Subject: Demolition robot for our hire fleet and dealers

Hello,

We hire out and sell demolition machinery. We need a remote-controlled demolition robot: a machine without a cab that breaks concrete inside buildings while its operator stands clear. We would take 150 a year.

It has to drive in through a doorway 800 mm wide and 2.0 m high, climb a 20° ramp and travel at 2.5 km/h or more. It crosses rubble one minute and finished floors the next. With its breaker it may weigh 2.4 t at most, because of our trailers and site lifts.

Sites give us 400 V three-phase through a 63 A IEC 60309 connector. We want 22 kW from that. The machine must carry our 205 kg hydraulic breaker (35 to 65 l/min at 150 bar, eight M16 threads at ±130 and ±165 by ±160 mm) and other tools of up to 310 kg. The chisel should reach 4.4 m ahead of the machine's middle and 4.6 m above the floor. On level ground every tool should stay within 75 % of the tipping load, as in ISO 10567, wherever the arm can put it.

Expect concrete dust, spray water and falling rubble through whole shifts. An emergency stop to ISO 13850 must cut the power, and releasing it must start nothing.

We are aiming at about €95,000 ex works without the breaker. I understand that you cut, weld, machine and paint in house, and can call on foundries, forges, gear cutters, hardeners, spring makers, rubber and plastics moulders, and the usual hydraulic and electrical suppliers.

Could you send us a proposal?

Regards,
Purchasing, machine hire

---

**What the doorway and the reach ask of each other**

The doorway allows 800 mm of width, yet the chisel must work 4.4 m out. With the heaviest tool the machine weighs 2,262 kg, or 22.2 kN. I estimate that this tool at full reach asks 18.2 kN m at the arm's shoulder, and more about the machine's middle. Even on tracks 1,110 mm wide, the weight resists with only 22.2 kN × 0.555 m = 12.3 kN m. The machine would tip, so it needs a wider stance for work than for travel.

Sliding beams could give that stance, but each needs a second cylinder to press its foot down, and its slides would run in concrete dust. Four hinged legs need one cylinder each. Their feet stand 935 mm from the middle, and raised they stay within about 360 mm of it.

For travel, bolted boxes move each track out by 167 mm. Without them the track frames bolt straight to the chassis, and the tracks measure 776 mm over all. Telescopic frames would save that bolting, at the price of more slides and cylinders.

**Tracks and legs**

Rubber tracks suit both rubble and finished floors; steel ones would mark the floors. Each bought drive gives 1,300 N m on a pitch radius of 136 mm, so the pair pulls 19 kN. The 20° ramp takes 22.2 kN × sin 20° = 7.6 kN before rolling resistance. At 350°/s, 14 teeth of 61 mm pitch give 3.0 km/h.

I reckon with 15.7 kN on the worst foot. Its lever about the hinge is 765 mm, which asks 12.0 kN m. An 80 mm cylinder at 200 bar pushes with 100.5 kN on 130 mm and gives 13.1 kN m.

That foot also twists its bracket on the chassis end with 15.7 kN × 0.935 m = 14.7 kN m. Two 25 mm dowels 144 mm apart take the twist. With the foot's own load added, the worse one carries 110 kN, or 224 MPa in shear, so they are of 42CrMo4. Four M20 bolts hold the joint closed.

**An arm for walls and ceilings**

Two links and a tool joint could reach as far. But each place and angle of the chisel would then fix the elbow's height, which is awkward under a low ceiling. Three links of 810, 1,600 and 800 mm leave that choice to the operator.

Arm 1 goes down to 26.5° above level, and arm 2 can then rise to 2.5° below level. The reach is 470 + 725 + 1,598 + 800 + 1,290 = 4,883 mm.

Cylinder 1 stands behind arm 1 and lifts by pulling. That costs it the rod's area, but leaves the front to cylinder 2. At full reach and 200 bar the joints compare as follows; the needs are estimates for the heaviest tool.

- Arm 1: 117.8 kN × 176 mm = 20.7 kN m, against 18.2.
- Arm 2: 100.5 kN × 173 mm = 17.4 kN m, against 13.7.
- Arm 3: 100.5 kN × 134 mm = 13.5 kN m, against 5.5.
- Tool: 51.8 kN × 142 mm = 7.4 kN m, against 2.4.

Load-holding valves on the cylinders act as brakes. The arms are box sections of S355 plate, laser-cut, bent and welded, then bored in line.

Plain pins would work loose in their lugs under the breaker's blows. I use pins with slit taper sleeves, which bolts spread into the outer lugs, and greased bronze bushes inside. The 40 mm pin at cylinder 1's foot is sheared in two places, through its threaded ends. When the cylinder pushes at 250 bar, each takes 98.2 kN / 1,139 mm² = 86 MPa.

**Turning without end**

The body turns on a bought ball ring of 550 mm. A 900 N m motor drives it through 14 and 72 teeth, which gives 4.6 kN m at peak and 3.6 kN m rated. I estimate that this turns the stretched arm and breaker on a lean of about 13°, so the machine has to be levelled first.

The tracks and legs need twelve oil lines. Taking them all through the turning joint would make it tall and dear. A six-section valve block therefore sits in the chassis, and only pressure, return, drain and load signal pass the swivel. A slip ring above it carries 24 V, CAN and the protective earth.

**The baseplate and the hood**

The baseplate joins ring seat, deck, skirt and lifting points. As a weldment it would be many thick pieces and much distortion. At 150 a year a sand-casting pattern pays, so it is of ductile iron with the deck and ring seat milled. The arm's lugs are a separate weldment on eight M16 screws, so they can be bored before they go on.

Injection tools for covers this large would burden the price. The covers are vacuum-formed from 4 mm ASA, which stands weather. Only the two small louvres, with their deep slots, are moulded. Steel frames behind the covers take most of the screws.

**22 kW in a body 772 mm wide**

A four-pole motor of this power is about 600 mm long without its shaft. With a 170 mm pump it would fill the body from skin to skin. I choose a two-pole motor in a long frame 132, 480 mm long, with the pump bolted to it, so the pack is 650 mm long and lies across the body on rubber buffers.

The pump moves 28 cm³ × 2,900 rpm = 81 l/min, of which 75 remain after leakage. At 200 bar that would take 25 kW, so a regulator trims the flow. The breaker takes at most 65 × 150 / 600 = 16.3 kW.

The tank holds about 36 litres to the brim. That is little, so a 12 kW cooler stands at the louvres, in a baffle that keeps its hot air out of the hood.

**Hoses and cables**

The hoses of cylinders 3 and 4 and of the tool start at unions in steel plates behind the nose covers. The covers are notched and come off past them. Aluminium clamps lead the hoses up both sides of the arm, and sleeved loops feed the tool.

The mains cable comes down through the hollow pivot of a swinging arm at the rear, which keeps it away from the tracks. Stop button and radio stop both act on a safety relay. It drops the contactor, the soft starter and the valves' supply, and then waits for a separate reset button.

**Building and servicing it**

The chassis comes first, then track frames, belts and legs. Swivel, ring and baseplate follow, then the arm, tank, cabinet, hood frames, power pack and covers. Hose clamps and the arm's lamp come last. Lids in the chassis open on the lower valves and the track bolts. Two plugs in the deck reach the ring's inner screws and its teeth.

**Check against the brief**

- Doorway width: met on paper, but with only about 6 mm to spare a side. It is 787 mm over the bumper rails' screw heads, with the track boxes off.
- Doorway height: to be tested. On the tracks, the cable arm stands 1,276 mm high; I estimate 1.5 m for the folded arm with its lamp, but only without a tool: in that fold the breaker would strike the floor or the chassis. At rest as drawn, the arm stands 2.2 m high on the tracks, too high for the 2.0 m doorway. A lower travelling pose with the breaker on must be worked out before release.
- Mass: 2,157 kg with the breaker, within 2.4 t by estimate; to be weighed.
- Speed: met, 3.0 km/h. Ramp: the pull suffices; grip and balance are to be tested.
- Rubble and finished floors: to be tested. The feet are plain steel and would mark a finished floor too; they need rubber pads, which the model doesn't have yet.
- Reach: met, 4.88 m ahead where 4.4 m is asked, and 715 + 770 + 1,571 + 800 + 1,290 = 5,146 mm up where 4.6 m is asked. The shorter stroke asked for below stops arm 1 at 70° above level. That leaves 470 + 277 + 1,600 + 800 + 1,290 = 4,437 mm ahead and the full height, but less choice of the elbow's height.
- Power and supply: 22 kW at 44 A through the 63 A connector, met on paper. This motor is a special build, and its sizes need the supplier's confirmation.
- Breaker: flange met, with eight M16 screws at ±130 and ±165 by ±160 mm. On paper 75 l/min and 22 kW cover its 65 l/min and 16.3 kW; the losses in pump, valves and hoses are still to be worked out.
- Tools of 310 kg: at full reach every joint can hold them, by estimate; other poses are to be tested.
- 75 % of tipping load: missed with the heaviest tool. I estimate 57 % for the breaker at full reach but 93 % for 310 kg, which falls to 75 % at 4.5 m. Nothing but the operator limits the reach. Ballast would help, but it eats into the mass allowance. So before release cylinder 1 must get a shorter stroke that keeps the chisel within 4.44 m, which still meets the 4.4 m asked, and the tipping load must be worked out again over the arm's whole range. The arm's pose at rest must be worked out with it: as drawn, the chisel stands 22 mm ahead of the front legs' bracket, and arm 1 or arm 2 lowered alone by 4° drives it in. As 4.44 m lies only 6 cm inside an estimated limit, ballast within the 243 kg still free must make up whatever is then lacking. The model still has the longer stroke and no ballast.
- Dust, water, rubble and full shifts: to be tested, oil temperature above all.
- Emergency stop: the circuit is laid out for it; to be tested to ISO 13850.
- Price: not costed, so the €95,000 isn't shown; a costing must come before any quotation. The formed covers, plate weldments, cast baseplate and bought cylinders serve it.

One more trade-off: folded without a tool, the machine is about 2.8 m long, because the arm's pivots allow no closer fold.

design.py (build123d, millimetres) builds the pieces and their assembly, and ends with product, the parts list, where each made piece names the folder of its shop programs. Its other words: bodies: what moves as one, the first standing still; joins: how the copies of a body hold; joints: a tree, each at 0 in the pose drawn; stops: copies that meet at the end of a range; loops: pins that close a linkage; couples: gears, screws, belts and cables; cables: drawn only; order: each copy with the way it comes from, and how far; show: about six seconds of the product at work; digs: goes into the ground; yearly: how many are made in a year; spec: the ratings, loads, sizes and flows of such a product; drives: what moves each axis; tools: tool points with their payload; tolerances: datums, sizes and fits that matter, by piece. Part 1 of 6:

FILE: design.py
"""Remote-controlled demolition robot, 22 kW, on its outriggers, with track wideners and a hydraulic breaker."""
import math
from collections import namedtuple
from functools import cache

from build123d import *


SIDES = (-1, 1)


def polar(length, angle, start=(0, 0)):
    return (start[0] + length * math.cos(math.radians(angle)), start[1] + length * math.sin(math.radians(angle)))


def swung(point, angle, pivot=(0, 0)):
    """A point of a link whose origin lies at pivot and which is turned by angle."""
    return polar(point[1], angle + 90, polar(point[0], angle, pivot))


def bearing(start, end):
    return math.degrees(math.atan2(end[1] - start[1], end[0] - start[0]))


def circle_of(diameter, count, first=0, centre=(0, 0)):
    return [polar(diameter / 2, first + k * 360 / count, centre) for k in range(count)]


def grid(xs, ys):
    return [(x, y) for x in xs for y in ys]


def slope(angle):
    return math.tan(math.radians(angle))


# Metric fasteners
PITCH = {3: 0.5, 4: 0.7, 6: 1, 8: 1.25, 10: 1.5, 12: 1.75, 16: 2, 20: 2.5, 27: 2}
PORT_THREAD = 27  # M27 x 2, ISO 9974
CLEAR = {3: 3.4, 4: 4.5, 6: 6.6, 8: 9, 10: 11, 12: 13.5, 16: 17.5, 20: 22}
HEX_HEAD = {8: (13, 5.3), 10: (16, 6.4), 12: (18, 7.5), 16: (24, 10), 20: (30, 12.5)}  # across flats, height
CAP_HEAD = {3: (5.5, 2.5), 4: (7, 3), 6: (10, 5), 8: (13, 6), 10: (16, 8), 12: (18, 10), 16: (24, 14)}  # diameter, key
BUTTON_HEAD = {6: (10.5, 3.3, 4), 8: (14, 4.4, 5), 10: (17.5, 5.5, 6)}  # diameter, height, key
SUNK_HEAD = {10: (22.4, 6), 12: (26.9, 8)}  # diameter, key

# Pivots: an expanding pin locks in the outer lugs and runs in two flanged bushes
Pivot = namedtuple("Pivot", "pin seat tube bolt")
MAIN = Pivot(pin=50, seat=60, tube=80, bolt=16)
SMALL = Pivot(pin=40, seat=48, tube=70, bolt=12)
PIN_PLAY, BUSH_PRESS, SLEEVE_GRIP, WELD_PLAY = 0.08, 0.09, 0.04, 0.3
BUSH_LENGTH, BUSH_FLANGE, END_PLAY, SEAT_DEPTH, SEAT_STEP = 40, 3.5, 0.5, 42, 2
SLEEVE_LENGTH, SLEEVE_WASHER, SLEEVE_TAPER, SLEEVE_DRAW = 16, 5, 12, 2  # the washer stands off lug and pin by the draw, which can spread the sleeve 0.85 more
PIN_BOLT, PIN_THREAD = 30, 28
EYE_HALF = 40  # half the gap between the lugs of a cylinder's eye
NIPPLE_AT, NIPPLE_ACCESS = 22, 24  # grease nipple, from the middle of its tube
LEAD_IN, BUSH_LEAD, END_WASHER = 1, (0.6, 2), 5
EDGE_BREAK = 0.3  # on cut edges that lie open to the hand

# Chassis
CHASSIS_END, CHASSIS_HALF, CHASSIS_LOW, CHASSIS_TOP = 760, 150, 230, 466
CHASSIS_WALL, CHASSIS_SKIN, END_PLATE = 12, 8, 25
BELLY_X, BELLY_WINDOW, BELLY_PLATE, CHASSIS_DRAINS = 520, (360, 190), 8, grid((-700, 250), [0])  # windows under the swivel, under the valves and over their ports
CHASSIS_DRAIN_D = 20
BELLY_SCREWS = grid((-200, 0, 200), (-115, 115))
LOWER_VALVE_SCREWS, VALVE_FOOT = grid((-135, 135), (-40, 40)), 12
INLET_FACE, INLET_PORTS = -132, {"pressure": (-18, 92), "return": (18, 92), "load signal": (0, 66), "left tensioner": (-20, 44), "right tensioner": (20, 44)}
HOSE_WAY, HOSE_WAY_D, TENSIONER_HOSE_Z = (-120, 325), 70, 345
WIDENER_HALF, WIDENER_BOX, WIDENER_LOW, WIDENER_TOPS = 250, 200, 245, (445, 400)
WIDENER_FLANGE, WIDENER_WALL, WIDENER_LAND = 12, 8, 16
WIDENER_BOLTS, PAD_PLATE = grid((-230, 230), (280, 325, 370)), 20
# With the wideners out, 776 over the tracks, M12 x 50 bolts go from inside the chassis through its pads into the track frames; the middle belly lid opens on their heads
NARROW_BOLTS = grid((-185, 0, 185), (285, 355))
CHASSIS_EARTH = (270, 45)

# Tracks
TRACK_Y, TRACK_WIDTH, TRACK_PITCH, TRACK_LINKS, SPROCKET_TEETH = 440, 230, 61, 46, 14
WHEEL_Z, WHEEL_R, BELT, TREAD, GUIDE = 282, 128, 25, 17, 22
SPROCKET_X = -498
IDLER_X = SPROCKET_X + (TRACK_LINKS - SPROCKET_TEETH) * TRACK_PITCH / 2
WHEEL_PLATE, TOOTH_HEIGHT = 25, 18
ROLLER_R, ROLLER_WAIST, ROLLER_GROOVE, ROLLER_EDGE = 55, 31, 42, 3
ROLLERS = grid((-250, 0, 250), [WHEEL_Z - WHEEL_R + ROLLER_R])
FRAME_HALF, FRAME_INNER, FRAME_OUTER, FRAME_ROOF = 83, 20, 8, 6
FRAME_FRONT, FRAME_REAR, FRAME_LOW, FRAME_TOP, ROOF_Z, ROOF_END = -345, 520, 218, 398, 378, 340
FRAME_JIG_HOLES = grid((-385, 300), (240, 360))
HATCH_AT, HATCH_SIZE, HATCH_PLATE, HATCH_SCREWS = (-10, 355), (390, 60), 4, grid((-160, 160), [0])
DRIVE_PILOT, DRIVE_BOLTS, DRIVE_TAIL, TRAVEL_WAY = 140, circle_of(170, 8, 22.5), 36, (SPROCKET_X, 305)  # travel drive, frame side
SPROCKET_PILOT, SPROCKET_BOLTS = 156, circle_of(180, 7)
TENSIONER_X, FRAME_WEB, YOKE_X, YOKE_PLATE, YOKE_HEIGHT, FORK_PLATE, FORK_HEIGHT, IDLER_HALF, IDLER_HUB = 82, 12, 324, 20, 72, 12, 50, 69, 90
RAM_FLOOR, RECOIL = 40, 40  # the ram bottoms in its barrel; that gives the track 80 of slack, of which its guide lugs need 69 to go on
SEAL_BORE, SEAL_D, SEAL_WIDTH, SEAL_COLLAR, COLLAR_PRESS, WHEEL_GAP = 55, 72, 8, 10, 0.04, 2  # shaft seals DIN 3760 in rollers and idlers

# Outriggers: x outward from the middle, y up; "along" sizes run down the cylinder from its foot
LEG_X, LEG_LIFT = 895, 102
LEG_CYLINDER_FOOT, LEG_SLOPE, LEG_CROSS_PIN, LEG_HINGE_ALONG = (125, 515), -28, (755, 0), (120, -130)
LEG_HINGE = swung(LEG_HINGE_ALONG, LEG_SLOPE, LEG_CYLINDER_FOOT)
LEG_HALF, LEG_TAPER, LEG_WALL, LEG_SKIN, LEG_CHAMFER, LEG_BACK, LEG_ROOT_R = 96, 2.2, 8, 5, 28, 104, 60
LEG_BACK_SPAN, LEG_SHOULDER = (490, 950), 64
LEG_TOE, LEG_HEEL, LEG_INSTEP, LEG_BELLY = 1012, 868, 86, ((196, 281), (861, 92))
LEG_FISHTAIL = 62  # the belly runs out in two tails under the hinge's bosses
FOOT_PLATE, SOLE_PLATE, FOOT_WIDTH, FOOT_FLAT, FOOT_LIP, FOOT_AT = 10, 12, 160, 112, 50, 935
FOOT_SCREWS, FOOT_COUNTERSINK = grid((-28, 28), (-21, 21)), SUNK_HEAD[10][0]
GUARD_HALF, GUARD_WALL, GUARD_CHAMFER, GUARD_BACK, GUARD_SPAN, GUARD_CAP = 102, 4, 24, 130, (47, 505), 150
GUARD_SCREWS = (105, 155)
BRACKET_PLATE, BRACKET_NECK, NECK_HALF, NECK_TOP, NECK_BULGE = 20, 50, 70, 408, 100
BRACKET_BOLTS, BRACKET_HOSE_WAY = grid((-44, 44), (260, 378)), (0, 345)
# Two dowels take the twist of one loaded leg, 14.7 kN m, at 210 MPa; the faces of the joint are left bare
BRACKET_DOWELS, DOWEL_D, DOWEL_LENGTH, DOWEL_LEAD, DOWEL_PRESS, DOWEL_SLIDE = grid((-72, 72), [315]), 25, 50, 2, 0.04, 0.06
BRACKET_JIG_HOLES = grid((-115, 115), (290, 440))
BRACKET_HOLLOW = (368, 506, -200)  # clears the cylinder's barrel

# Slew ring, drive and swivel
SEAT_D, SEAT_PLATE, RING_D, RING_RACE, RING_HEIGHT, RING_STEP, RING_LIFT = 470, 24, 550, 468, 50, 6, 12
RING_PILOT, RING_STUD = (466, 3), (20, 65)  # diameter and height; lengths in the baseplate and below it
RING_Z, SEAT_DRAINS = CHASSIS_TOP + SEAT_PLATE, grid((-45, 45), (-162, 162))
INNER_RING_BOLTS, OUTER_RING_BOLTS, RING_COUNTERBORE = circle_of(420, 20, 9), circle_of(510, 20, 9), (26, 17)
MODULE, RING_TEETH, PINION_TEETH, PINION_SHIFT, BACKLASH, PINION_WIDTH = 5, 72, 14, 0.3, 0.3, 38
PINION_ANGLE = -55
PINION_AT = polar(MODULE * (RING_TEETH - PINION_TEETH) / 2, PINION_ANGLE)
SPLINES, SLEW_SHAFT, SPLINE_D, SPLINE_WIDTH = 8, 32, 38, 6  # ISO 14: 93 MPa on the flanks at the brake's torque
SLEW_PILOT, SLEW_BOLTS = 100, circle_of(140, 4, 45 + PINION_ANGLE)
DECK_PLUGS = [(math.hypot(*INNER_RING_BOLTS[0]), 0), polar(168, 15)]  # as the body slews, each inner screw passes under one, each tooth under the other
SWIVEL_D, SWIVEL_BOLTS, SWIVEL_TOP = 110, circle_of(136, 4, 45), 150
SWIVEL_WAYS, SWIVEL_GUARD = {"drain": -42, "return": -70, "pressure": -98, "load signal": -126}, 4
SWIVEL_FORK_BOLTS, SLIP_RING_SCREWS, CONDUIT_D, CONDUIT_BORE = grid([105], (-20, 20)), grid((-38, 38), [0]), 20, 15

# Body: heights count from the rim of the baseplate
RIM_Z, RIM_RISE, RIM_RAMP, RIM_WALL = 642, 40, (-230, 450), 16
RING_SEAT = RING_Z + RING_STEP + RING_HEIGHT - RIM_Z
UNDERSIDE, FLOOR, DECK, SKIRT_INSET, SKIRT_TUCK = -90, -68, -57, 15, 45
DECK_Z = RIM_Z + DECK
DECK_OUTLINE = [(-420, -236), (-340, -280), (540, -280), (540, 280), (-340, 280), (-420, 236)]
TOE_NOTCH, DRAINS = (-414, 108), grid((-220, 60, 400), (-325, 325))
BODY_HALF, BODY_LEAN, BODY_CORNER, TAIL_CENTRE, TAIL_R = 386, 3, 120, 100, 620
NOSE = [(-372, 386), (-480, 250), (-590, 0)]
CROWN_X, CROWN, CROWN_ALONG, CROWN_ACROSS, SHOULDER_R = 450, 473, 2400, 2500, 55
COVER, LAP, SEAM, SLOT_HALF, COVER_HOLE, COVER_WASHER = 4, 4, 3, 118, 8, (18, 1.6)
TOP_SEAM_START, TOP_SEAM_RISE = (-297, 186), 9
TOP_SEAM = [(-182, 212), (-186, 260), (120, 316, 1500), (470, 340, 600), (650, 334)]
NOSE_SEAM = (-600, 240)
NOSE_TOP, CORNER_TOP = 245, 362
PANEL_FRONT, PANEL_REAR = [(-230, 2), (-312, 228)], [(452, 42), (492, 140), (496, CORNER_TOP)]
SCOOP, SCOOP_DEPTH, SCOOP_FADE = [(-100, 45), (430, 84), (430, 334), (120, 310), (-182, 256)], 18, 1.9
SCOOP_FRONT = -180
PAD, PAD_HEIGHT = [(-20, 104), (390, 130), (390, 268), (130, 254), (-78, 220)], 6
LOUVRE_WINDOW, LOUVRE_SLOTS, LOUVRE_BAR = ((138, 74), (328, 304)), 4, 16  # ends before the corner's radius
LOUVRE_WALL, LOUVRE_DEPTH, LOUVRE_RIM, LOUVRE_SILL, LOUVRE_CORNER = 2.5, 22, 4, 30, 16
LOUVRE_FILLET = LOUVRE_WALL / 2  # inside each corner between its walls; outside it is one wall more
SPINE_FRONT, SPINE_JOINT, TRAY_X, TRAY_SIZE, TRAY_FLOOR = 215, 560, 410, (230, 150), 458
SPINE_SCREWS, MAINS_CABLE, GROMMET_LIP = grid((325, 500), (-42, 42)), 24, 2.5
STOP_POCKET, GRIP_POCKET, PLATE_POCKET = (372, 52, 52, 682), (245, 64, 86, 692), (122, 92, 70, 708)  # height, width, tall, floor
TOP_COVER_SCREWS, PANEL_SCREWS = [(-240, 216), (455, 352)], [(450, 321), (472, 322), (110, 44)]
CORNER_SCREWS, NOSE_SCREWS = [(508, 75), (510, 300)], [(-272, 30), (-292, 105)]
RIB_ANGLE, RIB_PLATE, RIB_SCREWS, RIB_END, RIB_THREAD = 52, 10, (90, 240), 12, 10  # two screws on each rear corner, beside the louvre
RAIL_D, RAIL_Z, RAIL_SPAN, RAIL_SCREWS = 20, -79, (-305, 510), (-260, 90, 440)
RAIL_BEND, RAIL_TAIL, RAIL_HOOK, RAIL_TIP = (120, 60), 125, (30, 100), 13
LAMP_AT, NOSE_HOSES = (210, 100), 145
Eye = namedtuple("Eye", "x y roof faces")
LASHING_EYES, EYE_POCKET, EYE_ROOF, EYE_THREAD = (Eye(-372, 330, -26, 135), Eye(644, 125, -52, 12)), 34, 24, 16

# Inside the body
FRAME_PLATE, SLOT_WALL, BULKHEAD_X, TIE_X, SPINE_BAR = 6, 3, 200, -297, 8
DECK_LUG, FRAME_FEET, BAR_SCREWS = 8, grid([232], (-160, 160)), grid((-103, 103), [405])
PACK_AT, PACK_AXIS, MOUNT_D, MOUNT_HEIGHT, MOUNT_THREAD, MOTOR_FOOT = (355, -180), 132, 50, 30, (20, 16), 16  # the mounts' stud and socket
PACK_MOUNTS = grid((-120, 120), (-89, -267))
MOUNT_PLACES = [(PACK_AT[0] + x, PACK_AT[1] - z) for x, z in PACK_MOUNTS]
MOTOR_D, MOTOR_LENGTH, MOTOR_FIN, MOTOR_COWL = 264, 480, 22, 95  # IEC frame 132 with a long stack; its air inlet stands 70 from the side panel
ROTOR_D, ROTOR_SPAN, MOTOR_SHAFT, SHAFT_SPAN = 120, (-350, -60), 50, (-430, -14)
PUMP_SIZE, PUMP_SHAFT, PUMP_KEY, PUMP_PILOT, PUMP_BOLTS = (110, 124, 170), 25, 8, 101.6, circle_of(146, 2)  # SAE B two-bolt face
COOLER_X, COOLER_CORE, COOLER_FEET, COOLER_STAYS = 560, (64, 470, 330), grid([520], (-255, 255)), grid((-35, 35), [345])
COOLER_PORTS, COOLER_FANS, FAN_COWL = [(-192, 55), (200, 340)], grid((-118, 118), [190]), 112
BAFFLE_SHEET, BAFFLE_SCREWS, BAFFLE_WAY = 3, grid((-120, 120), (48, 345)), (-85, 435)
BAFFLE_EDGE = [(217, -8), (217, 94), (273, 94), (273, -8), (308, -8), (355, 57), (355, 101), (366, 101), (348, 440), (336, 470), (308, 488), (200, 503), (62, 510), (62, 326)]
TANK_X, TANK_Y, TANK_HEIGHTS, TANK_WALL, TANK_FLOOR = (-285, 190), (136, 345), (340, 425), 3, 6
TANK_BOLTS = [(-305, 160), (-305, 255), (-20, 105), (160, 105)]
FILTER_ALONG, FILLER_ALONG, FILTER_FLANGE, FILTER_SCREWS = 370, 230, 12, grid((-45, 45), [0])
SUCTION_AT, GAUGE_AT, LEAK_OIL_AT, SUCTION_BORE = (70, 105), (63, 300), (130, 215), 38  # 28 l at the glass, with the rods in
SENSOR_AT = (55, 205)  # 49 under the level with all rods out, 81 over the suction
PIN_WAY_D, PIN_WAY_BORE = 60, 54  # a tube through the tank takes a socket to cylinder 1's foot pin, and passes its sleeve
DRAIN_AT, TANK_BAFFLE = (-90, 305), (195, 340, 280)  # the drain goes down through the baseplate; the baffle's y, length and height
CORED_HOLES = ((SWIVEL_D, (0, 0)), (60, DRAIN_AT))
TANK_SOCKET = (PORT_THREAD, 40, 48, 8)  # thread, spigot, flange, half length
VALVE_AT, VALVE_SCREWS = (-231, -221), grid((-125, 125), (-35, 35))
GREASE_AT, GREASE_SCREWS = (-360, 205), grid([0], (-46, 46))
CABINET_X, CABINET_BACK, CABINET_SIZE, CABINET_WALL = 50, -208, (274, 370, 118), 4
DOOR_PLATE, DOOR_FLANGE, DOOR_LAND, DOOR_GAP, DOOR_GASKET, DOOR_EARTH = 6, 6, 12, 5.5, 8, (-100, 90)
DOOR_EARS, DOOR_EAR = (130, 211, 292), 16  # all within the side frame's window
CABINET_FOOT, CABINET_FEET, DOOR_SCREWS = 12, grid((-50, 149), [CABINET_BACK + 16]), grid((-124, 124), DOOR_EARS)
GLANDS = [(-90, 45), (0, 45), (90, 45)]
Device = namedtuple("Device", "at size")
STARTER, CONTACTOR = Device((80, 130), (85, 130, 110)), Device((80, 275), (60, 80, 100))
SUPPLY_BREAKER, SUPPLY = Device((5, 275), (54, 70, 75)), Device((-5, 130), (55, 125, 110))
SAFETY_RELAY, EARTH_BAR = Device((-49, 130), (23, 100, 105)), Device((-114, 130), (16, 90, 22))
VALVE_RELAY, FAN_RELAY = Device((-72, 130), (18, 90, 70)), Device((-93, 130), (18, 90, 70))
DECK_EARTH = (215, -255)
BOARD_AT, BOARD_SIZE, BOARD_SCREWS, BOARD_STANDOFF = (-80, 275), (90, 100), grid((-40, 40), (-45, 45)), 10
BOARD_THICKNESS, BOARD_TERMINALS = 1.6, [(0, -43), *grid((-24, -8, 8, 24), [43])]
CONTROLLER, RECEIVER = Device((-190, 910), (150, 90, 42)), Device((20, 965), (110, 70, 42))
MAIN_SWITCH = Device((138, 962), (100, 120, 70))  # its handle stands in the open slot behind the arm
RESET_AT = (175, 1050)

# Arm: x forward, y up; each link's sizes count from its own pivot
SHOULDER = (470, 715)
ARM1, ARM2, ARM3 = 810, 1600, 800
ARM1_ANGLE, ARM2_ANGLE, ARM3_ANGLE, TOOL_ANGLE = 131.5, 32.5, -66, -122
ARM1_RANGE, ARM2_RANGE, ARM3_RANGE, TOOL_RANGE = (-105, 0), (-29, 70), (-6, 114), (-36, 114)  # the cylinders' stroke ends
ELBOW = polar(ARM1, ARM1_ANGLE, SHOULDER)
WRIST = polar(ARM2, ARM2_ANGLE, ELBOW)
TOOL_PIVOT = polar(ARM3, ARM3_ANGLE, WRIST)
CYLINDER1_FOOT = (206, 794)
ARM1_TAIL, ARM1_TOE = (914, 123), (-66, -131)
ARM2_LIFT_PIN, ARM2_BELLY_PIN = (316, -37), (835, -83)
ARM3_HEEL, ARM3_HORN, ARM3_LINK_PIN = (144, -160), (-22, 150), (697, -20)
LINK_LENGTH, LINK_ROD_PIN, PUSH_LINK, HOLDER_PIN = 288, (202, 65), 185, (75, 155)
FORK_HALF, LINK_HALF, HOLDER_HALF = 90, 73, 110  # half the gap in each fork
ARM1_HALF, ARM1_WALL, ARM2_WALL, ARM3_HALF, ARM3_WALL, ARM_SKIN, BOSS_PROUD = 70, 12, 12, 55, 10, 8, 5
MAIN_BOSS_PROUD = 13  # the elbow's and wrist's bosses are flush inside, and carry a 10 mm fillet outside
ARM3_HORN_HALF = ARM1_HALF + ARM1_WALL + BOSS_PROUD
TOWER_CHEEK, TOWER_BASE, TOWER_SPAN, TOWER_HALF = 25, 20, (85, 410), 125
TOWER_BOLTS, SLOT_WALL_SCREWS = grid((115, 165, 330, 380), (-55, 55)), [(398, 650), (398, 772)]
TOWER_WINDOW, TOWER_JIG_HOLES = (200, 645, 365, 745, 25), [(140, 650), (330, 785)]
LINK_PLATE, PUSH_PLATE, HOLDER_PLATE = 20, 12, 20
TOOL_FACE, TOOL_AXIS, TOOL_FLANGE, CHISEL_TIP, CHISEL_D, CHISEL_STROKE, CHISEL_FLAT = 155, 62, (374, 360), 1135, 65, 30, 8
TOOL_BOLTS = grid((-165, -130, 130, 165), (-160, 160))  # their heads stand 18 from the cheeks, clear of a 14 mm fillet
SHIELD_WALL, SHIELD_BACK, SHIELD_LENGTH, SHIELD_SCREWS, ROD_SHIELD_SCREWS = 4, 56, 455, grid([22], (-20, 20)), grid([-12], (-20, 20))
ARM2_CLAMPS, ARM1_CLAMP, CLAMP_SIZE, CLAMP_SCREWS, CLAMP_GRIP, CLAMP_COUNTERBORE = [(417, 4), (779, -4)], (450, -4), (24, 128, 31), grid([0], (-11, 7)), 22, 14
Hose = namedtuple("Hose", "d across up")  # its place in the clamps and in the nose
ARM_HOSES = TOOL_LINE, THIN_LINE, HOSE_3, HOSE_4 = Hose(26, -46, 38), Hose(8, -26, 98), Hose(18, 28, 130), Hose(18, 50, 168)

# The arm's moving hoses begin at bulkhead unions in steel, ISO 8434-1, on which their swivel nuts go
Union = namedtuple("Union", "thread flats bore nut")
SMALL_UNION, LARGE_UNION = Union(18, 24, 10, 6), Union(24, 32, 12, 10)
UNION_PLAY, UNION_NOSE, UNION_TAIL, UNION_GRIP, ELBOW_RISE, ELBOW_ARM = 0.5, 19, 28, 10, 20, 26
NOSE_UNIONS = {TOOL_LINE: LARGE_UNION, HOSE_3: SMALL_UNION, HOSE_4: SMALL_UNION}
NOSE_PLATE, NOSE_PLATE_SPAN, NOSE_PLATE_BEND, NOSE_PLATE_LIP = 4, (12, 198), 173, 24
NOSE_PLATE_SCREWS, NOSE_NOTCH = grid([186], (35, 175)), (168, 190)
LIFT_UNIONS, LIFT_OUTLET, LIFT_TAB = grid([-18], (712, 752)), 210, (2, 692)  # cylinder 1's, in a tab of the slot wall
UNION_LENGTH, UNION_AHEAD, UNION_FALL, UNION_DROP = 110, 145, 12, dict(zip(ARM_HOSES, (18, 20, 15, 20)))
COUPLING_AT, COUPLING_SCREWS, COUPLING_STANDOUT = (1465, -108), grid([1435], (-25, 15)), 38
GREASE_WAY = -58  # the chisel's grease line passes the right coupling bracket at this height
COUPLING_BRACKET, VISOR, LAMP_POST, LAMP_SHEET, TAIL_CAP, ARM2_BELLY_PLATE = 5, 4, 6, 3, 5, 6
VISOR_SCREWS, VISOR_LENGTH = grid((1360, 1525), [45]), 225
LAMP_POST_SCREWS, LAMP_ROOF_AT, LAMP_ROOF_ANGLE = grid((870, 915), [52]), (860, 200), -28

# Cable arm: x to the rear from its post, y up from the tray
CABLE_POST_X, CABLE_ARM_WIDTH, CABLE_ARM_WALL, CABLE_ARM_SWING = 400, 40, 4, 100
POST_D, POST_BORE, POST_SPAN, HUB_BUSH = 55, 44, (-59, 1), (26, 53, 2)  # the bush's length, and its flange
JOURNAL_D, HUB_BORE, HUB_SPAN, CLIP_GROOVE = 40, 32, (-68, 18), (37.5, 1.85)  # the cable runs down the hub, on the axis; groove DIN 471
STOP_PLATE, STOP_PLATE_R, STOP_LUG_R, STOP_SCREWS = 12, 46, 66, grid([40], (-40, 40))
STOP_PLATE_Z, CLIP_Z = POST_SPAN[1] + HUB_BUSH[2], POST_SPAN[0] - HUB_BUSH[2] - END_PLAY
CABLE_ARM_BACK = [(-31, 86), (50, 94), (410, 288), (620, 280), (675, 262)]
CABLE_ARM_BELLY = [(668, 236), (420, 236), (150, 66), (40, 18), (-52, 18)]
HUB_SCREWS, HUB_CHEEK = grid((-30, 30), [32]), 8
BRIDGE_PLATE, BRIDGES_ALONG = 6, ((2, 40), (2, 112), (1, 105))  # corner of the belly, distance from it
CLEAT_AT, BODY_CLEAT_AT = (580, 257), (-62, 412)  # the second is on the crossbar
COUPLER_AT, COUPLER_LEAN = (1150, 0, 1085), 15

# Cylinders, built to order for 250 bar
# forks: half the gap at its foot and its eye, wide so that the pins bend little; neck: how far the barrel stands off its foot
Ram = namedtuple("Ram", "bore rod tube closed stroke grams forks neck", defaults=[38])
CYLINDER_CAP, PISTON, WORKING_BAR, PEAK_BAR = 14, 34, 200, 250
CYLINDER1 = Ram(100, 50, 115, 678, 442, (24000, 12500), (FORK_HALF, 62))
CYLINDER2 = Ram(80, 45, 92, 658, 480, (14500, 11000), (62, 82))
CYLINDER3 = Ram(80, 45, 95, 570, 380, (15500, 8600), (82, EYE_HALF))
CYLINDER4 = Ram(70, 40, 84, 554, 325, (12600, 8600), (EYE_HALF, LINK_HALF))
PORT_4 = (190, -26, 66)
LEG_CYLINDER = Ram(80, 45, 92, 482, 275, (11200, 7200), (EYE_HALF, EYE_HALF), 64)


# ---------------------------------------------------------------- sketches and features that many pieces share
UP = (Align.CENTER, Align.CENTER, Align.MIN)
DOWN = (Align.CENTER, Align.CENTER, Align.MAX)


def facing(point, direction):
    return Plane(point, z_dir=direction).location


def moved(points, by):
    return [(x + by[0], y + by[1], *rest) for x, y, *rest in points]


def rounded(*corners):
    """An outline through corners (x, y), or (x, y, radius) where the corner is rounded."""
    with BuildSketch() as outline:
        Polygon(*[corner[:2] for corner in corners], align=None)
        for x, y, *radius in corners:
            if radius:
                fillet(outline.vertices().sort_by_distance((x, y, 0))[0], radius[0])
    return outline.sketch


def oblong(x0, y0, x1, y1, *radius):
    return rounded((x0, y0, *radius), (x1, y0, *radius), (x1, y1, *radius), (x0, y1, *radius))


def disc(diameter):
    with BuildSketch() as outline:
        Circle(diameter / 2)
    return outline.sketch


def wrapped(*rounds):
    """An outline drawn anticlockwise round circles (x, y, radius); a negative radius is a hollow, 0 a corner."""
    runs = []
    for a, b in zip(rounds, rounds[1:] + rounds[:1]):
        normal = bearing(a, b) - math.degrees(math.acos((a[2] - b[2]) / math.dist(a[:2], b[:2])))
        runs.append((polar(a[2], normal, a), polar(b[2], normal, b), normal))
    with BuildSketch() as outline:
        with BuildLine():
            for (start, end, normal), (onward, _, _) in zip(runs, runs[1:] + runs[:1]):
                Line(start, end)
                if math.dist(end, onward) > 0.001:
                    TangentArc(end, onward, tangent=polar(1, normal + 90))
        make_face()
    return outline.sketch


def beside(line, distance, closed=False):
    """The corners of a line that runs at a distance to the left of the given one."""
    ways = [bearing(a, b) for a, b in zip(line, line[1:] + line[:1])]
    before, after = (ways[-1:] + ways[:-1], ways) if closed else (ways[:1] + ways[:-1], ways[:-1] + ways[-2:-1])
    turns = [(b - a + 180) % 360 - 180 for a, b in zip(before, after)]
    return [polar(distance / math.cos(math.radians(turn / 2)), way + turn / 2 + 90, point) for point, way, turn in zip(line, before, turns)]


def plate(outline, thickness, *holes, windows=()):
    """A flat piece about its middle plane; holes are (diameter, places)."""
    with BuildPart() as piece:
        with BuildSketch():
            add(outline)
            for diameter, places in holes:
                with Locations(*places):
                    Circle(diameter / 2, mode=Mode.SUBTRACT)
            for window in windows:
                add(window, mode=Mode.SUBTRACT)
        extrude(amount=thickness / 2, both=True)
    return piece.part


def bent_section(line, thickness, radius):
    """Sheet seen on edge: it lies to the left of the line, with that inside radius at each bend."""
    back = beside(line, thickness)
    lefts = [(bearing(b, c) - bearing(a, b)) % 360 < 180 for a, b, c in zip(line, line[1:], line[2:])]
    near = [(*point, radius + thickness * left) for point, left in zip(line[1:], lefts)]
    far = [(*point, radius + thickness * (not left)) for point, left in zip(back[1:], lefts)]
    return rounded(line[0], *near, line[-1], back[-1], *far[::-1], back[0])


def folded(line, thickness, radius, width, *holes):
    """A bent strip, as wide as given along z; holes are (diameter, points on a face, that face's normal)."""
    with BuildPart() as piece:
        extrude(bent_section(line, thickness, radius), amount=width / 2, both=True)
        for diameter, points, normal in holes:
            with Locations(*[facing(point, normal) for point in points]):
                Hole(diameter / 2, thickness + 1)
    return piece.part


def channel(flank, back, half, corner, thickness, taper=0):
    """A channel along x with bevelled corners, its back at y = back, its flanks cut to an outline; it narrows by taper."""
    line = [(40, back), (corner - half, back), (-half, back - corner), (-half, -400)]
    with BuildPart() as wing:
        extrude(Plane.ZY * bent_section(line, thickness, 2 * thickness), amount=1200, both=True)
        extrude(flank, amount=200, both=True, mode=Mode.INTERSECT)
    with BuildPart() as piece:
        add(wing.part.rotate(Axis.Y, -taper))
        split(bisect_by=Plane.XY, keep=Keep.BOTTOM)
        mirror(about=Plane.XY)
    return piece.part


def edges_broken(sheet, thickness, size, open_holes=()):
    """A cut piece with a chamfer along its outline, windows and open holes (diameters), on both faces; size 0 gives it as cut."""
    with BuildPart() as piece:
        add(sheet)
        if size:
            normals = {edge: [] for edge in piece.edges()}
            for face in piece.faces():
                for edge in face.edges():
                    normals[edge].append(face.normal_at(edge @ 0.5))
            square = [edge for edge, ways in normals.items() if abs(ways[0].dot(ways[-1])) < 0.1]
            rims = [edge for edge in square if edge.is_closed and round(2 * edge.radius) in open_holes]
            chamfer([edge for edge in square if not edge.is_closed and abs(edge.length - thickness) > 0.01] + rims, size)
    return piece.part


def turned(*profile):
    """A round piece about z from its half section (radius, z)."""
    with BuildPart() as piece:
        with BuildSketch(Plane.XZ):
            Polygon(*profile, align=None)
        revolve(axis=Axis.Z)
    return piece.part


def tapped_section(size, depth):
    """Half section of a blind tapped hole, as (radius, depth): thread, tap drill, drill point."""
    core, drilled = (size - PITCH[size]) / 2, depth + 3 * PITCH[size]
    return [(size / 2, 0), (size / 2, depth), (core, depth), (core, drilled), (0, drilled + core * slope(31))]


def tapped_hole(size, depth):
    return turned((0, 0), *[(r, -z) for r, z in tapped_section(size, depth)])


def both_ends(profile):
    """A half section completed by its mirror image in z = 0."""
    return [*profile, *[(r, -z) for r, z in profile[::-1]]]


def gear_outline(teeth, root, tip, thickness):
    """Involute teeth at 20 degrees, that thick on the pitch circle, the first on +x."""
    pitch_r = MODULE * teeth / 2
    base = pitch_r * math.cos(math.radians(20))

    def unrolled(r):
        pressure = math.acos(min(base / r, 1))
        return math.degrees(math.tan(pressure) - pressure)

    def flank(r, middle, hand):
        return polar(r, middle + hand * (math.degrees(thickness / 2 / pitch_r) + unrolled(pitch_r) - unrolled(r)))

    start, step, ease = max(base, root), 360 / teeth, 1.8 * (root < base)
    foot = math.degrees(ease / root)
    radii = [start + (tip - start) * share for share in (0, 0.15, 0.4, 0.7, 1)]
    with BuildLine() as tooth:
        for hand in SIDES:
            Spline(*[flank(r, 0, hand) for r in radii])
            if ease:
                Line(flank(root + ease, 0, hand), flank(base, 0, hand))
                TangentArc(flank(root + ease, 0, hand), flank(root, hand * foot, hand), tangent=-Vector(flank(1, 0, hand)))
        ThreePointArc(flank(tip, 0, -1), (tip, 0), flank(tip, 0, 1))
        ThreePointArc(flank(root, foot, 1), polar(root, step / 2), flank(root, step - foot, -1))
    with BuildSketch() as outline:
        make_face([edge.rotate(Axis.Z, k * step) for k in range(teeth) for edge in tooth.edges()])
    return outline.sketch


def other_hand(piece, about=Plane.XZ):
    with BuildPart() as twin:
        add(piece.mirror(about))
    return twin.part


# ---------------------------------------------------------------- standard parts
@cache
def make_hex_bolt(size, length):
    flats, height = HEX_HEAD[size]
    with BuildPart() as bolt:
        with BuildSketch():
            RegularPolygon(flats / 2, 6, major_radius=False)
        extrude(amount=height)
        Cylinder(size / 2, length, align=DOWN)
    return bolt.part


def socket_screw(profile, top, key, depth):
    with BuildPart() as screw:
        add(turned(*profile))
        with BuildSketch(Plane.XY.offset(top)):
            RegularPolygon(key / 2, 6, major_radius=False)
        extrude(amount=-depth, mode=Mode.SUBTRACT)
    return screw.part


@cache
def make_cap_screw(size, length):
    head, key = CAP_HEAD[size]
    return socket_screw([(0, -length), (size / 2, -length), (size / 2, 0), (head / 2, 0), (head / 2, size), (0, size)], size, key, 0.55 * size)


@cache
def make_button_screw(size, length):
    head, height, key = BUTTON_HEAD[size]
    dome = [(head / 2, 0), (head / 2, 0.2 * height), (0.4 * head, 0.65 * height), (0.62 * key, height), (0, height)]
    return socket_screw([(0, -length), (size / 2, -length), (size / 2, 0), *dome], height, key, 0.6 * height)


def make_cover_screw(length):
    diameter, thickness = COVER_WASHER
    with BuildPart() as screw:
        Cylinder(diameter / 2, thickness, align=UP)
        add(Pos(0, 0, thickness) * make_button_screw(6, length))
    return screw.part


def make_module_nut():
    with BuildPart() as nut:
        add(make_nut(4, 7, 3.2))
        add(turned((2, 3.2), (3.3, 3.2), (2.8, 5), (2, 5)))
    return nut.part


def make_sunk_screw(size, length):
    head, key = SUNK_HEAD[size]
    return socket_screw([(0, -length), (size / 2, -length), (size / 2, (size - head) / 2), (head / 2, 0), (0, 0)], 0, key, 0.4 * size)


def make_nut(size, flats, height):
    with BuildPart() as nut:
        with BuildSketch():
            RegularPolygon(flats / 2, 6, major_radius=False)
            Circle(size / 2, mode=Mode.SUBTRACT)
        extrude(amount=height)
    return nut.part


def make_standoff(size, flats, length):
    with BuildPart() as standoff:
        with BuildSketch():
            RegularPolygon(flats / 2, 6, major_radius=False)
        extrude(amount=length)
        Cylinder(size / 2, 2 * size, align=DOWN)
        with Locations((0, 0, length)):
            Hole(size / 2, 2.5 * size)
    return standoff.part


# ---------------------------------------------------------------- pivots
def sleeve_cone(pivot):
    """Radii at the small and the large end of a pin's taper."""
    large = pivot.pin / 2 - 1
    return large - (SLEEVE_LENGTH - SLEEVE_DRAW) * slope(SLEEVE_TAPER), large


@cache
def make_pin(pivot, span):
    end, r, (small, _) = span / 2, (pivot.pin - PIN_PLAY) / 2, sleeve_cone(pivot)
    thread = [(radius, end - depth) for radius, depth in tapped_section(pivot.bolt, PIN_THREAD)[::-1]]
    return turned(*both_ends([*thread, (small, end), (r, end - (r - small) / slope(SLEEVE_TAPER))]))


@cache
def make_pin_sleeve(pivot):
    """As tightened: spread into its lug's bore."""
    (small, large), r, hole = sleeve_cone(pivot), (pivot.pin + SLEEVE_GRIP) / 2, CLEAR[pivot.bolt] / 2
    with BuildPart() as sleeve:
        add(turned((hole, 0), (hole, SLEEVE_WASHER), (r + 3.5, SLEEVE_WASHER), (r + 5, SLEEVE_WASHER - 1.5), (r + 5, 0), (r, 0),
                   (r, -SLEEVE_LENGTH), (large, -SLEEVE_LENGTH), (small - SLEEVE_DRAW * slope(SLEEVE_TAPER), 0)))
        with PolarLocations(r, 4):
            Box(12, 1.5, SLEEVE_LENGTH, align=DOWN, mode=Mode.SUBTRACT)  # slits let the sleeve spread
    return sleeve.part


@cache
def make_bush(pivot):
    """Its bore is left oversize by as much as it closes when pressed in."""
    bore, seat, flange = (pivot.pin + BUSH_PRESS) / 2, (pivot.seat + BUSH_PRESS) / 2, pivot.tube / 2 - 3
    return turned((bore + LEAD_IN, BUSH_FLANGE), (flange, BUSH_FLANGE), (flange, 0), (seat, 0), (seat, BUSH_LEAD[1] - BUSH_LENGTH),
                  (seat - BUSH_LEAD[0], -BUSH_LENGTH), (bore + LEAD_IN, -BUSH_LENGTH), (bore, LEAD_IN - BUSH_LENGTH), (bore, BUSH_FLANGE - LEAD_IN))


def collar(bore, outside, length):
    r, big, end = bore / 2, outside / 2, length / 2
    return turned(*both_ends([(r, end - LEAD_IN), (r + LEAD_IN, end), (big - LEAD_IN, end), (big, end - LEAD_IN)]))


def bush_seat(pivot, end):
    """Half section of a bush's seat, from the plain bore out to the end face."""
    r, floor = pivot.seat / 2, end - SEAT_DEPTH
    return [(r - SEAT_STEP, floor), (r, floor), (r, end - LEAD_IN), (r + LEAD_IN, end)]


def tube_end(fork_half):
    return fork_half - END_PLAY - BUSH_FLANGE


@cache
def make_pivot_tube(pivot, fork_half):
    end, r = tube_end(fork_half), pivot.tube / 2
    with BuildPart() as tube:
        add(turned(*both_ends([*bush_seat(pivot, end), (r - LEAD_IN, end), (r, end - LEAD_IN)])))
        with Locations(facing((0, r, NIPPLE_AT), (0, 1, 0))):
            Hole(3, r / 2)
    return tube.part


def make_grease_nipple():
    with BuildPart() as nipple:  # DIN 71412 A
        add(turned((0, -6), (3, -6), (3, 0), (2.4, 7), (3.25, 8.5), (2.2, 10.5), (0, 10.5)))
        with BuildSketch():
            RegularPolygon(3.5, 6, major_radius=False)
        extrude(amount=3)
    return nipple.part


@cache
def make_boss(pivot, length):
    return collar(pivot.pin, pivot.tube, length)


def seats(pivot, *places):
    """Holes in a plate for tubes or bosses that are welded in."""
    return (pivot.tube + WELD_PLAY, places)


def cylinder_eye(width):
    return collar(SMALL.pin + 0.1, SMALL.tube, width)


@cache
def make_cylinder_barrel(ram):
    mouth, r, floor = ram.closed - 45, ram.tube / 2, ram.neck + CYLINDER_CAP
    with BuildPart() as barrel:
        add(turned((0, ram.neck), (r - 6, ram.neck), (r, ram.neck + 6), (r, mouth - 32), (r + 1, mouth - 31), (r + 1, mouth - 3), (r - 2, mouth), (ram.rod / 2 + 0.05, mouth),
                   (ram.rod / 2 + 0.05, floor + PISTON + ram.stroke), (ram.bore / 2, floor + PISTON + ram.stroke), (ram.bore / 2, floor), (0, floor)), rotation=(0, 90, 0))
        add(cylinder_eye(2 * (ram.forks[0] - END_PLAY)))
        extrude(oblong(25, -22, ram.neck + 3, 22), amount=0.35 * ram.bore, both=True)
        if ram == CYLINDER4:
            with Locations(*[(PORT_4[0] + 40, PORT_4[1], s * (PORT_4[2] - 10)) for s in SIDES]):
                Box(80, 32, 42)  # load-holding valves
            with Locations(((mouth + 220) / 2, -26, -40)):
                Cylinder(7, mouth - 280, rotation=(0, 90, 0))
            extrude(oblong(8, 24, 40, SHIELD_BACK - SHIELD_WALL), amount=30, both=True)
            with Locations(*[facing((x, SHIELD_BACK - SHIELD_WALL, z), (0, 1, 0)) for x, z in SHIELD_SCREWS]):
                Hole(4, 16)
        else:
            extrude(oblong(85, r - 5, 175, r + 34, 4), amount=24, both=True)  # load-holding valve
            with Locations(((mouth + 110) / 2, r + 14, 0)):
                Cylinder(8, mouth - 230, rotation=(0, 90, 0))  # pipe to the rod side
            extrude(oblong(mouth - 75, r - 4, mouth - 42, r + 27, 4), amount=15, both=True)
        if ram == LEG_CYLINDER:
            with Locations(*[facing((x, GUARD_BACK - GUARD_WALL, 0), (0, 1, 0)) for x in GUARD_SCREWS]):
                Cylinder(14, GUARD_BACK - GUARD_WALL - r + 4, align=DOWN)
                Hole(5, 20)
    return barrel.part


@cache
def make_cylinder_rod(ram):
    """Its origin is the eye."""
    tail, piston = ram.neck + CYLINDER_CAP - ram.closed, ram.bore / 2 - 0.05
    with BuildPart() as rod:
        add(turned((0, tail), (piston, tail), (piston, tail + PISTON), (ram.rod / 2, tail + PISTON), (ram.rod / 2, -25), (0, -25)), rotation=(0, 90, 0))
        add(cylinder_eye(2 * (ram.forks[1] - END_PLAY)))
        if ram == CYLINDER4:
            extrude(oblong(-26, 24, 4, SHIELD_BACK + 2), amount=30, both=True)
            with Locations(*[facing((x, SHIELD_BACK + 2, z), (0, 1, 0)) for x, z in ROD_SHIELD_SCREWS]):
                Hole(4, 16)
    return rod.part

# ---------------------------------------------------------------- chassis
def make_chassis_side(edge_break=EDGE_BREAK):
    side = plate(oblong(-CHASSIS_END, CHASSIS_LOW, CHASSIS_END, CHASSIS_TOP - CHASSIS_SKIN), CHASSIS_WALL, (HOSE_WAY_D, [HOSE_WAY, TRAVEL_WAY]), (CLEAR[12], NARROW_BOLTS))
    return edges_broken(side, CHASSIS_WALL, edge_break)


def make_chassis_pad():
    return plate(oblong(-WIDENER_HALF, WIDENER_LOW, WIDENER_HALF, WIDENER_TOPS[1], 12), PAD_PLATE, (12, WIDENER_BOLTS), (CLEAR[12], NARROW_BOLTS), (HOSE_WAY_D, [HOSE_WAY]))


def chassis_skin(half, hatches, *holes):
    length, width = BELLY_WINDOW
    return plate(oblong(-CHASSIS_END, -half, CHASSIS_END, half), CHASSIS_SKIN, *[(8, moved(BELLY_SCREWS, (x, 0))) for x in hatches], *holes,
                 windows=[oblong(x - length / 2, -width / 2, x + length / 2, width / 2, 30) for x in hatches])


def make_chassis_top(edge_break=EDGE_BREAK):
    return edges_broken(chassis_skin(CHASSIS_HALF, [BELLY_X], (180, [(0, 0)])), CHASSIS_SKIN, edge_break)


def make_chassis_floor(edge_break=EDGE_BREAK):
    floor = chassis_skin(CHASSIS_HALF - CHASSIS_WALL, [0, BELLY_X], (CHASSIS_DRAIN_D, CHASSIS_DRAINS), (8, [CHASSIS_EARTH]))
    return edges_broken(floor, CHASSIS_SKIN, edge_break, [CHASSIS_DRAIN_D])


def make_chassis_end(edge_break=EDGE_BREAK):
    end = plate(oblong(-CHASSIS_HALF, CHASSIS_LOW, CHASSIS_HALF, CHASSIS_TOP, 4), END_PLATE, (20, BRACKET_BOLTS), (44, [BRACKET_HOSE_WAY]), (DOWEL_D, BRACKET_DOWELS))
    return edges_broken(end, END_PLATE, edge_break)


def make_ring_seat():
    return plate(disc(SEAT_D), SEAT_PLATE, (SWIVEL_D + 3, [(0, 0)]), (16, INNER_RING_BOLTS), (10, SWIVEL_BOLTS), (CLEAR[8], SEAT_DRAINS))


def chassis_hatch(*holes):
    return plate(oblong(-220, -135, 220, 135, 15), BELLY_PLATE, (CLEAR[8], BELLY_SCREWS), *holes)


def make_belly_hatch():
    return chassis_hatch((8, LOWER_VALVE_SCREWS))


def make_chassis_lid():
    return chassis_hatch()


WIDENER_SPAN = (CHASSIS_HALF + PAD_PLATE + WIDENER_FLANGE, TRACK_Y - FRAME_HALF - FRAME_INNER - WIDENER_FLANGE)
WIDENER_RIDGE = [(y, top - WIDENER_LAND) for y, top in zip(WIDENER_SPAN, WIDENER_TOPS)]


def widener_flange(k):
    return plate(oblong(-WIDENER_HALF, WIDENER_LOW, WIDENER_HALF, WIDENER_TOPS[k], 12), WIDENER_FLANGE, (CLEAR[12], WIDENER_BOLTS), (HOSE_WAY_D, [HOSE_WAY]))


def make_widener_inner_flange(edge_break=EDGE_BREAK):
    return edges_broken(widener_flange(0), WIDENER_FLANGE, edge_break)


def make_widener_outer_flange(edge_break=EDGE_BREAK):
    return edges_broken(widener_flange(1), WIDENER_FLANGE, edge_break)


def make_widener_web():
    return plate(rounded(*grid(WIDENER_SPAN, [WIDENER_LOW + WIDENER_LAND]), *WIDENER_RIDGE[::-1]), WIDENER_WALL, (56, [(sum(WIDENER_SPAN) / 2, HOSE_WAY[1])]))


def make_widener_top():
    fall = abs(bearing(*WIDENER_RIDGE))
    return plate(oblong(0, -WIDENER_BOX - 10, math.dist(*WIDENER_RIDGE) - WIDENER_WALL * slope(fall), WIDENER_BOX + 10), WIDENER_WALL)


def make_widener_floor(edge_break=EDGE_BREAK):
    floor = plate(oblong(0, -WIDENER_BOX - 10, WIDENER_SPAN[1] - WIDENER_SPAN[0], WIDENER_BOX + 10), WIDENER_WALL)
    return edges_broken(floor, WIDENER_WALL, edge_break)


# ---------------------------------------------------------------- tracks
def track_frame_edge():
    """The lower edge with a lobe for each roller, and the end that covers the idler."""
    lobes = [corner for x, z in ROLLERS for corner in ((x - 55, FRAME_LOW, 15), (x - 22, z - 28, 22), (x + 22, z - 28, 22), (x + 55, FRAME_LOW, 15))]
    return [*lobes, (FRAME_REAR - 20, FRAME_LOW, 12), (FRAME_REAR + 5, 310, 200), (FRAME_REAR - 35, FRAME_TOP, 15)]


def make_track_frame_outer(edge_break=EDGE_BREAK):
    x, z = HATCH_AT
    outline = rounded((FRAME_FRONT + 60, FRAME_TOP, 20), (FRAME_FRONT, FRAME_TOP - 25, 12), (FRAME_FRONT, FRAME_LOW, 20), *track_frame_edge())
    side = plate(outline, FRAME_OUTER, (CLEAR[12], ROLLERS), (8, moved(HATCH_SCREWS, HATCH_AT)), windows=[oblong(x - 140, z - 20, x + 140, z + 20, 12)])
    return edges_broken(side, FRAME_OUTER, edge_break)


def make_track_frame_inner(edge_break=EDGE_BREAK):
    nose, low = SPROCKET_X - 104, WHEEL_Z - 104
    outline = rounded((FRAME_FRONT, FRAME_TOP), (nose, WHEEL_Z + 100, 100), (nose, low, 100), (SPROCKET_X + 70, low, 40), (FRAME_FRONT, FRAME_LOW, 30), *track_frame_edge())
    centre = (SPROCKET_X, WHEEL_Z)
    side = plate(outline, FRAME_INNER, (CLEAR[12], ROLLERS), (12, WIDENER_BOLTS + NARROW_BOLTS), (DRIVE_PILOT, [centre]), (CLEAR[10], moved(DRIVE_BOLTS, centre)),
                 (40, [HOSE_WAY]), (CLEAR[8], FRAME_JIG_HOLES))
    return edges_broken(side, FRAME_INNER, edge_break)


def make_track_frame_roof():
    return plate(oblong(FRAME_FRONT + 30, -FRAME_HALF, ROOF_END, FRAME_HALF), FRAME_ROOF)


def make_track_frame_web():
    return plate(oblong(-FRAME_HALF, FRAME_LOW + 10, FRAME_HALF, ROOF_Z), FRAME_WEB, (CLEAR[16], [(0, WHEEL_Z)]), (24, [(0, TENSIONER_HOSE_Z)]))


def make_track_hatch():
    length, height = HATCH_SIZE
    return plate(oblong(-length / 2, -height / 2, length / 2, height / 2, 8), HATCH_PLATE, (CLEAR[8], HATCH_SCREWS),
                 windows=[oblong(x - 22, -4, x + 22, 4, 3) for x in (-80, 80)])


def make_fork_guide():
    return plate(oblong(-65, -10, 65, 10, 3), FORK_PLATE)


def make_idler_fork_cheek():
    back, half = YOKE_X + YOKE_PLATE - IDLER_X, FORK_HEIGHT / 2
    with BuildPart() as cheek:
        add(plate(rounded((back, -half), (30, -half, 12), (30, half, 12), (back, half)), FORK_PLATE))
        with Locations((0, 0, FORK_PLATE / 2)):
            CounterSinkHole(CLEAR[12] / 2, SUNK_HEAD[12][0] / 2, counter_sink_angle=90)  # ISO 10642
    return cheek.part


def make_idler_yoke():
    """Its ends pass over the last roller's rims, its middle through the groove"""
    half = [(ROLLER_GROOVE - 14, YOKE_HEIGHT / 2, 10), (ROLLER_GROOVE - 3, FORK_HEIGHT / 2, 10), (IDLER_HALF + FORK_PLATE, FORK_HEIGHT / 2)]
    half += [(x, -y, *radius) for x, y, *radius in half[::-1]]
    with BuildPart() as yoke:
        add(plate(rounded(*half[::-1], *[(-x, y, *radius) for x, y, *radius in half]), YOKE_PLATE))
        with Locations((0, 0, YOKE_PLATE / 2)):
            CounterSinkHole(CLEAR[12] / 2, SUNK_HEAD[12][0] / 2, counter_sink_angle=90)  # ISO 10642
    return yoke.part


def make_idler_disc():
    return plate(disc(2 * WHEEL_R), WHEEL_PLATE, (IDLER_HUB + WELD_PLAY, [(0, 0)]), (44, circle_of(166, 6)))


def sealed_seat(fork_half):
    """Half section of a wheel's bore: the seat of a bush, and outside it that of a seal"""
    floor, end, r = tube_end(fork_half - SEAL_COLLAR), fork_half - WHEEL_GAP, SEAL_D / 2
    return [*bush_seat(SMALL, floor), (r, floor), (r, end - LEAD_IN), (r + LEAD_IN, end)]


def wheel_axle(fork_half):
    r = (SMALL.pin - PIN_PLAY) / 2
    thread = [(radius, fork_half - depth) for radius, depth in tapped_section(SMALL.bolt, PIN_THREAD)[::-1]]
    return turned(*both_ends([*thread, (r - LEAD_IN, fork_half), (r, fork_half - LEAD_IN)]))


def make_seal_collar():
    """Pressed on the axle: the seal's lips run on its rim, the bush's flange on its face"""
    return collar(SMALL.pin - PIN_PLAY - COLLAR_PRESS, SEAL_BORE, SEAL_COLLAR)


def make_wheel_seal():
    lip, r = SEAL_BORE / 2 - 0.3, SEAL_D / 2 + 0.1
    return turned((r, 0), (r, 1 - SEAL_WIDTH), (r - 0.5, -SEAL_WIDTH), (r - 2, -SEAL_WIDTH), (r - 2, -2), (lip + 3.5, -2), (lip + 3.5, -6.5), (lip + 1, -6.5),
                  (lip, -5.5), (lip + 1.5, -2), (lip, 0))


def make_idler_hub():
    r, end = IDLER_HUB / 2, IDLER_HALF - WHEEL_GAP
    return turned(*both_ends([*sealed_seat(IDLER_HALF), (r - LEAD_IN, end), (r, end - LEAD_IN)]))


def make_idler_axle():
    return wheel_axle(IDLER_HALF)


def make_roller():
    end = FRAME_HALF - WHEEL_GAP
    return turned(*both_ends([*sealed_seat(FRAME_HALF), (ROLLER_R - ROLLER_EDGE, end), (ROLLER_R, end - ROLLER_EDGE), (ROLLER_R, ROLLER_GROOVE), (ROLLER_WAIST, ROLLER_GROOVE)]))


def make_roller_axle():
    return wheel_axle(FRAME_HALF)


def make_sprocket():
    with BuildSketch() as outline:
        Circle(WHEEL_R)
        with PolarLocations(WHEEL_R, SPROCKET_TEETH):
            add(SPROCKET_TOOTH)
        fillet([v for v in outline.vertices() if abs(math.hypot(v.X, v.Y) - WHEEL_R) < 0.01], 5)
    return plate(outline.sketch, WHEEL_PLATE, (SPROCKET_PILOT, [(0, 0)]), (CLEAR[10], SPROCKET_BOLTS))


SPROCKET_TOOTH = rounded((-4, -14), (TOOTH_HEIGHT, -6, 4), (TOOTH_HEIGHT, 6, 4), (-4, 14))


def track_station(links):
    """The place on the belt's inner face so many links from the sprocket's far tooth; x points outward."""
    quarter, straight = SPROCKET_TEETH / 4, (TRACK_LINKS - SPROCKET_TEETH) / 2
    half, run = divmod(links + quarter, TRACK_LINKS / 2)
    on_wheel = min(run, 2 * quarter)
    return Rot(0, 0, 180 * half) * Pos((run - on_wheel - straight / 2) * TRACK_PITCH, 0) * Rot(0, 0, 90 + on_wheel * 360 / SPROCKET_TEETH) * Pos(WHEEL_R, 0)


def make_rubber_track():
    centres, edge = IDLER_X - SPROCKET_X, TRACK_WIDTH / 2
    with BuildPart() as tread:
        loft([Plane.YZ.offset(BELT - 3) * oblong(-21, 18, 21, edge - 1), Plane.YZ.offset(BELT + TREAD) * oblong(-12, 21, 12, edge - 12)])
    with BuildPart() as guide:
        loft([Plane.YZ.offset(2) * oblong(-15, 15, 15, 39), Plane.YZ.offset(-GUIDE) * oblong(-7, 18, 7, 32)])
    flip = Rot(180, 0, 0)
    lugs = [track_station(k + 0.5) * turn * guide.part for k in range(TRACK_LINKS) for turn in (Rot(), flip)]
    lugs += [track_station(k + shift) * turn * tread.part for k in range(TRACK_LINKS) for shift, turn in ((0.25, Rot()), (0.75, flip))]
    with BuildPart() as track:
        with BuildSketch():
            SlotCenterToCenter(centres, 2 * (WHEEL_R + BELT))
            SlotCenterToCenter(centres, 2 * WHEEL_R, mode=Mode.SUBTRACT)
        extrude(amount=edge, both=True)
        add(lugs)
        with Locations(*[track_station(k) for k in range(TRACK_LINKS)]):
            Box(2 * TOOTH_HEIGHT + 4, 36, WHEEL_PLATE + 3, mode=Mode.SUBTRACT)  # pockets between the steel cores
    return track.part


def make_travel_motor():
    """Its origin is the middle of the sprocket, z outward."""
    face, tail, r = -FRAME_HALF, -FRAME_HALF - DRIVE_TAIL, (DRIVE_PILOT - 0.1) / 2
    with BuildPart() as motor:
        add(turned((0, tail), (r - 8, tail), (r - 2, tail + 6), (r - 2, face - 20), (r, face - 18), (r, face), (96, face), (96, face + 20),
                   (55, face + 20), (55, 40), (0, 40)))
        with Locations(*[facing((x, y, face), (0, 0, -1)) for x, y in DRIVE_BOLTS]):
            Hole(5, 20)
    return motor.part


def make_travel_hub():
    back, seat, r = 20.5 - FRAME_HALF, -WHEEL_PLATE / 2, (SPROCKET_PILOT - 0.1) / 2
    with BuildPart() as hub:
        add(turned((55.05, back), (84, back), (84, seat - 16), (100, seat - 16), (100, seat), (r, seat), (r, 16), (75, 19), (75, 100), (71, 105),
                   (62, 105), (60, 98), (26, 98), (24, 104), (0, 104), (0, 40.5), (55.05, 40.5)))
        with Locations(*[(x, y, seat) for x, y in SPROCKET_BOLTS]):
            Hole(5, 16)
        with BuildSketch(Plane.XY.offset(98)):
            with PolarLocations(45, 8):
                RegularPolygon(7.5, 6)
        extrude(amount=6)
        extrude(Pos(0, 0, 98) * oblong(-34, -11, 34, 11, 4), amount=10)  # bar across the cap
    return hub.part


def make_tensioner_barrel():
    with BuildPart() as barrel:
        add(turned((8, 0), (32, 0), (32, 190), (20.05, 190), (20.05, RAM_FLOOR), (0, RAM_FLOOR), (0, 26), (8, 26)))
        with Locations((0, 56, 105)):
            Cylinder(27, 150)  # accumulator
    return barrel.part


def make_tensioner_ram():
    tail, end = RAM_FLOOR + RECOIL, YOKE_X - TENSIONER_X
    return turned((0, tail), (20, tail), (20, end), (6, end), (6, end - 20), (0, end - 20))


# ---------------------------------------------------------------- outriggers
def along_leg(point):
    """An outrigger's point (outward, up) in the sizes that run down its cylinder."""
    return swung((point[0] - LEG_CYLINDER_FOOT[0], point[1] - LEG_CYLINDER_FOOT[1]), -LEG_SLOPE)


def leg_inside(along):
    """Half the clear width in the leg."""
    return (LEG_HALF - LEG_WALL) / math.cos(math.radians(LEG_TAPER)) - along * slope(LEG_TAPER)


SOLE_TOP = FOOT_PLATE + SOLE_PLATE
LEG_TIP = (along_leg((LEG_TOE - 1, SOLE_TOP)), (LEG_BACK_SPAN[1] - 1, LEG_SHOULDER))


def make_bracket_plate():
    (x, z), (hinge_x, hinge_z) = LEG_CYLINDER_FOOT, LEG_HINGE
    half = [(NECK_HALF + 10, CHASSIS_LOW + 10, 10), (hinge_x, hinge_z, 50), BRACKET_HOLLOW, (x, z, 42), (62, NECK_TOP + 22, -22)]
    outline = wrapped(*half, *[(-a, b, r) for a, b, r in half[::-1]])
    return plate(outline, BRACKET_PLATE, seats(SMALL, *grid((-hinge_x, hinge_x), [hinge_z])), (SMALL.pin, grid((-x, x), [z])),
                 (CLEAR[20], BRACKET_BOLTS), (44, [BRACKET_HOSE_WAY]), (CLEAR[8], BRACKET_JIG_HOLES))


def make_bracket_core():
    low, top, way = CHASSIS_LOW + 8, NECK_TOP - 8, BRACKET_HOSE_WAY[1] - 22
    outline = rounded((-NECK_HALF, low, 6), (NECK_HALF, low, 6), (NECK_HALF, top, 6), (22, top, 4), (22, way, 20), (-22, way, 20), (-22, top, 4), (-NECK_HALF, top, 6))
    return plate(outline, 2 * EYE_HALF, (CLEAR[20], BRACKET_BOLTS))


def make_bracket_dowel():
    """Its lower half is pressed into the chassis, and the neck slides on the upper"""
    tight, easy, end = (DOWEL_D + DOWEL_PRESS) / 2, (DOWEL_D - DOWEL_SLIDE) / 2, DOWEL_LENGTH / 2
    return turned((0, -end), (tight - LEAD_IN, -end), (tight, DOWEL_LEAD - end), (tight, 0), (easy, 0), (easy, end - DOWEL_LEAD), (easy - LEAD_IN, end), (0, end))
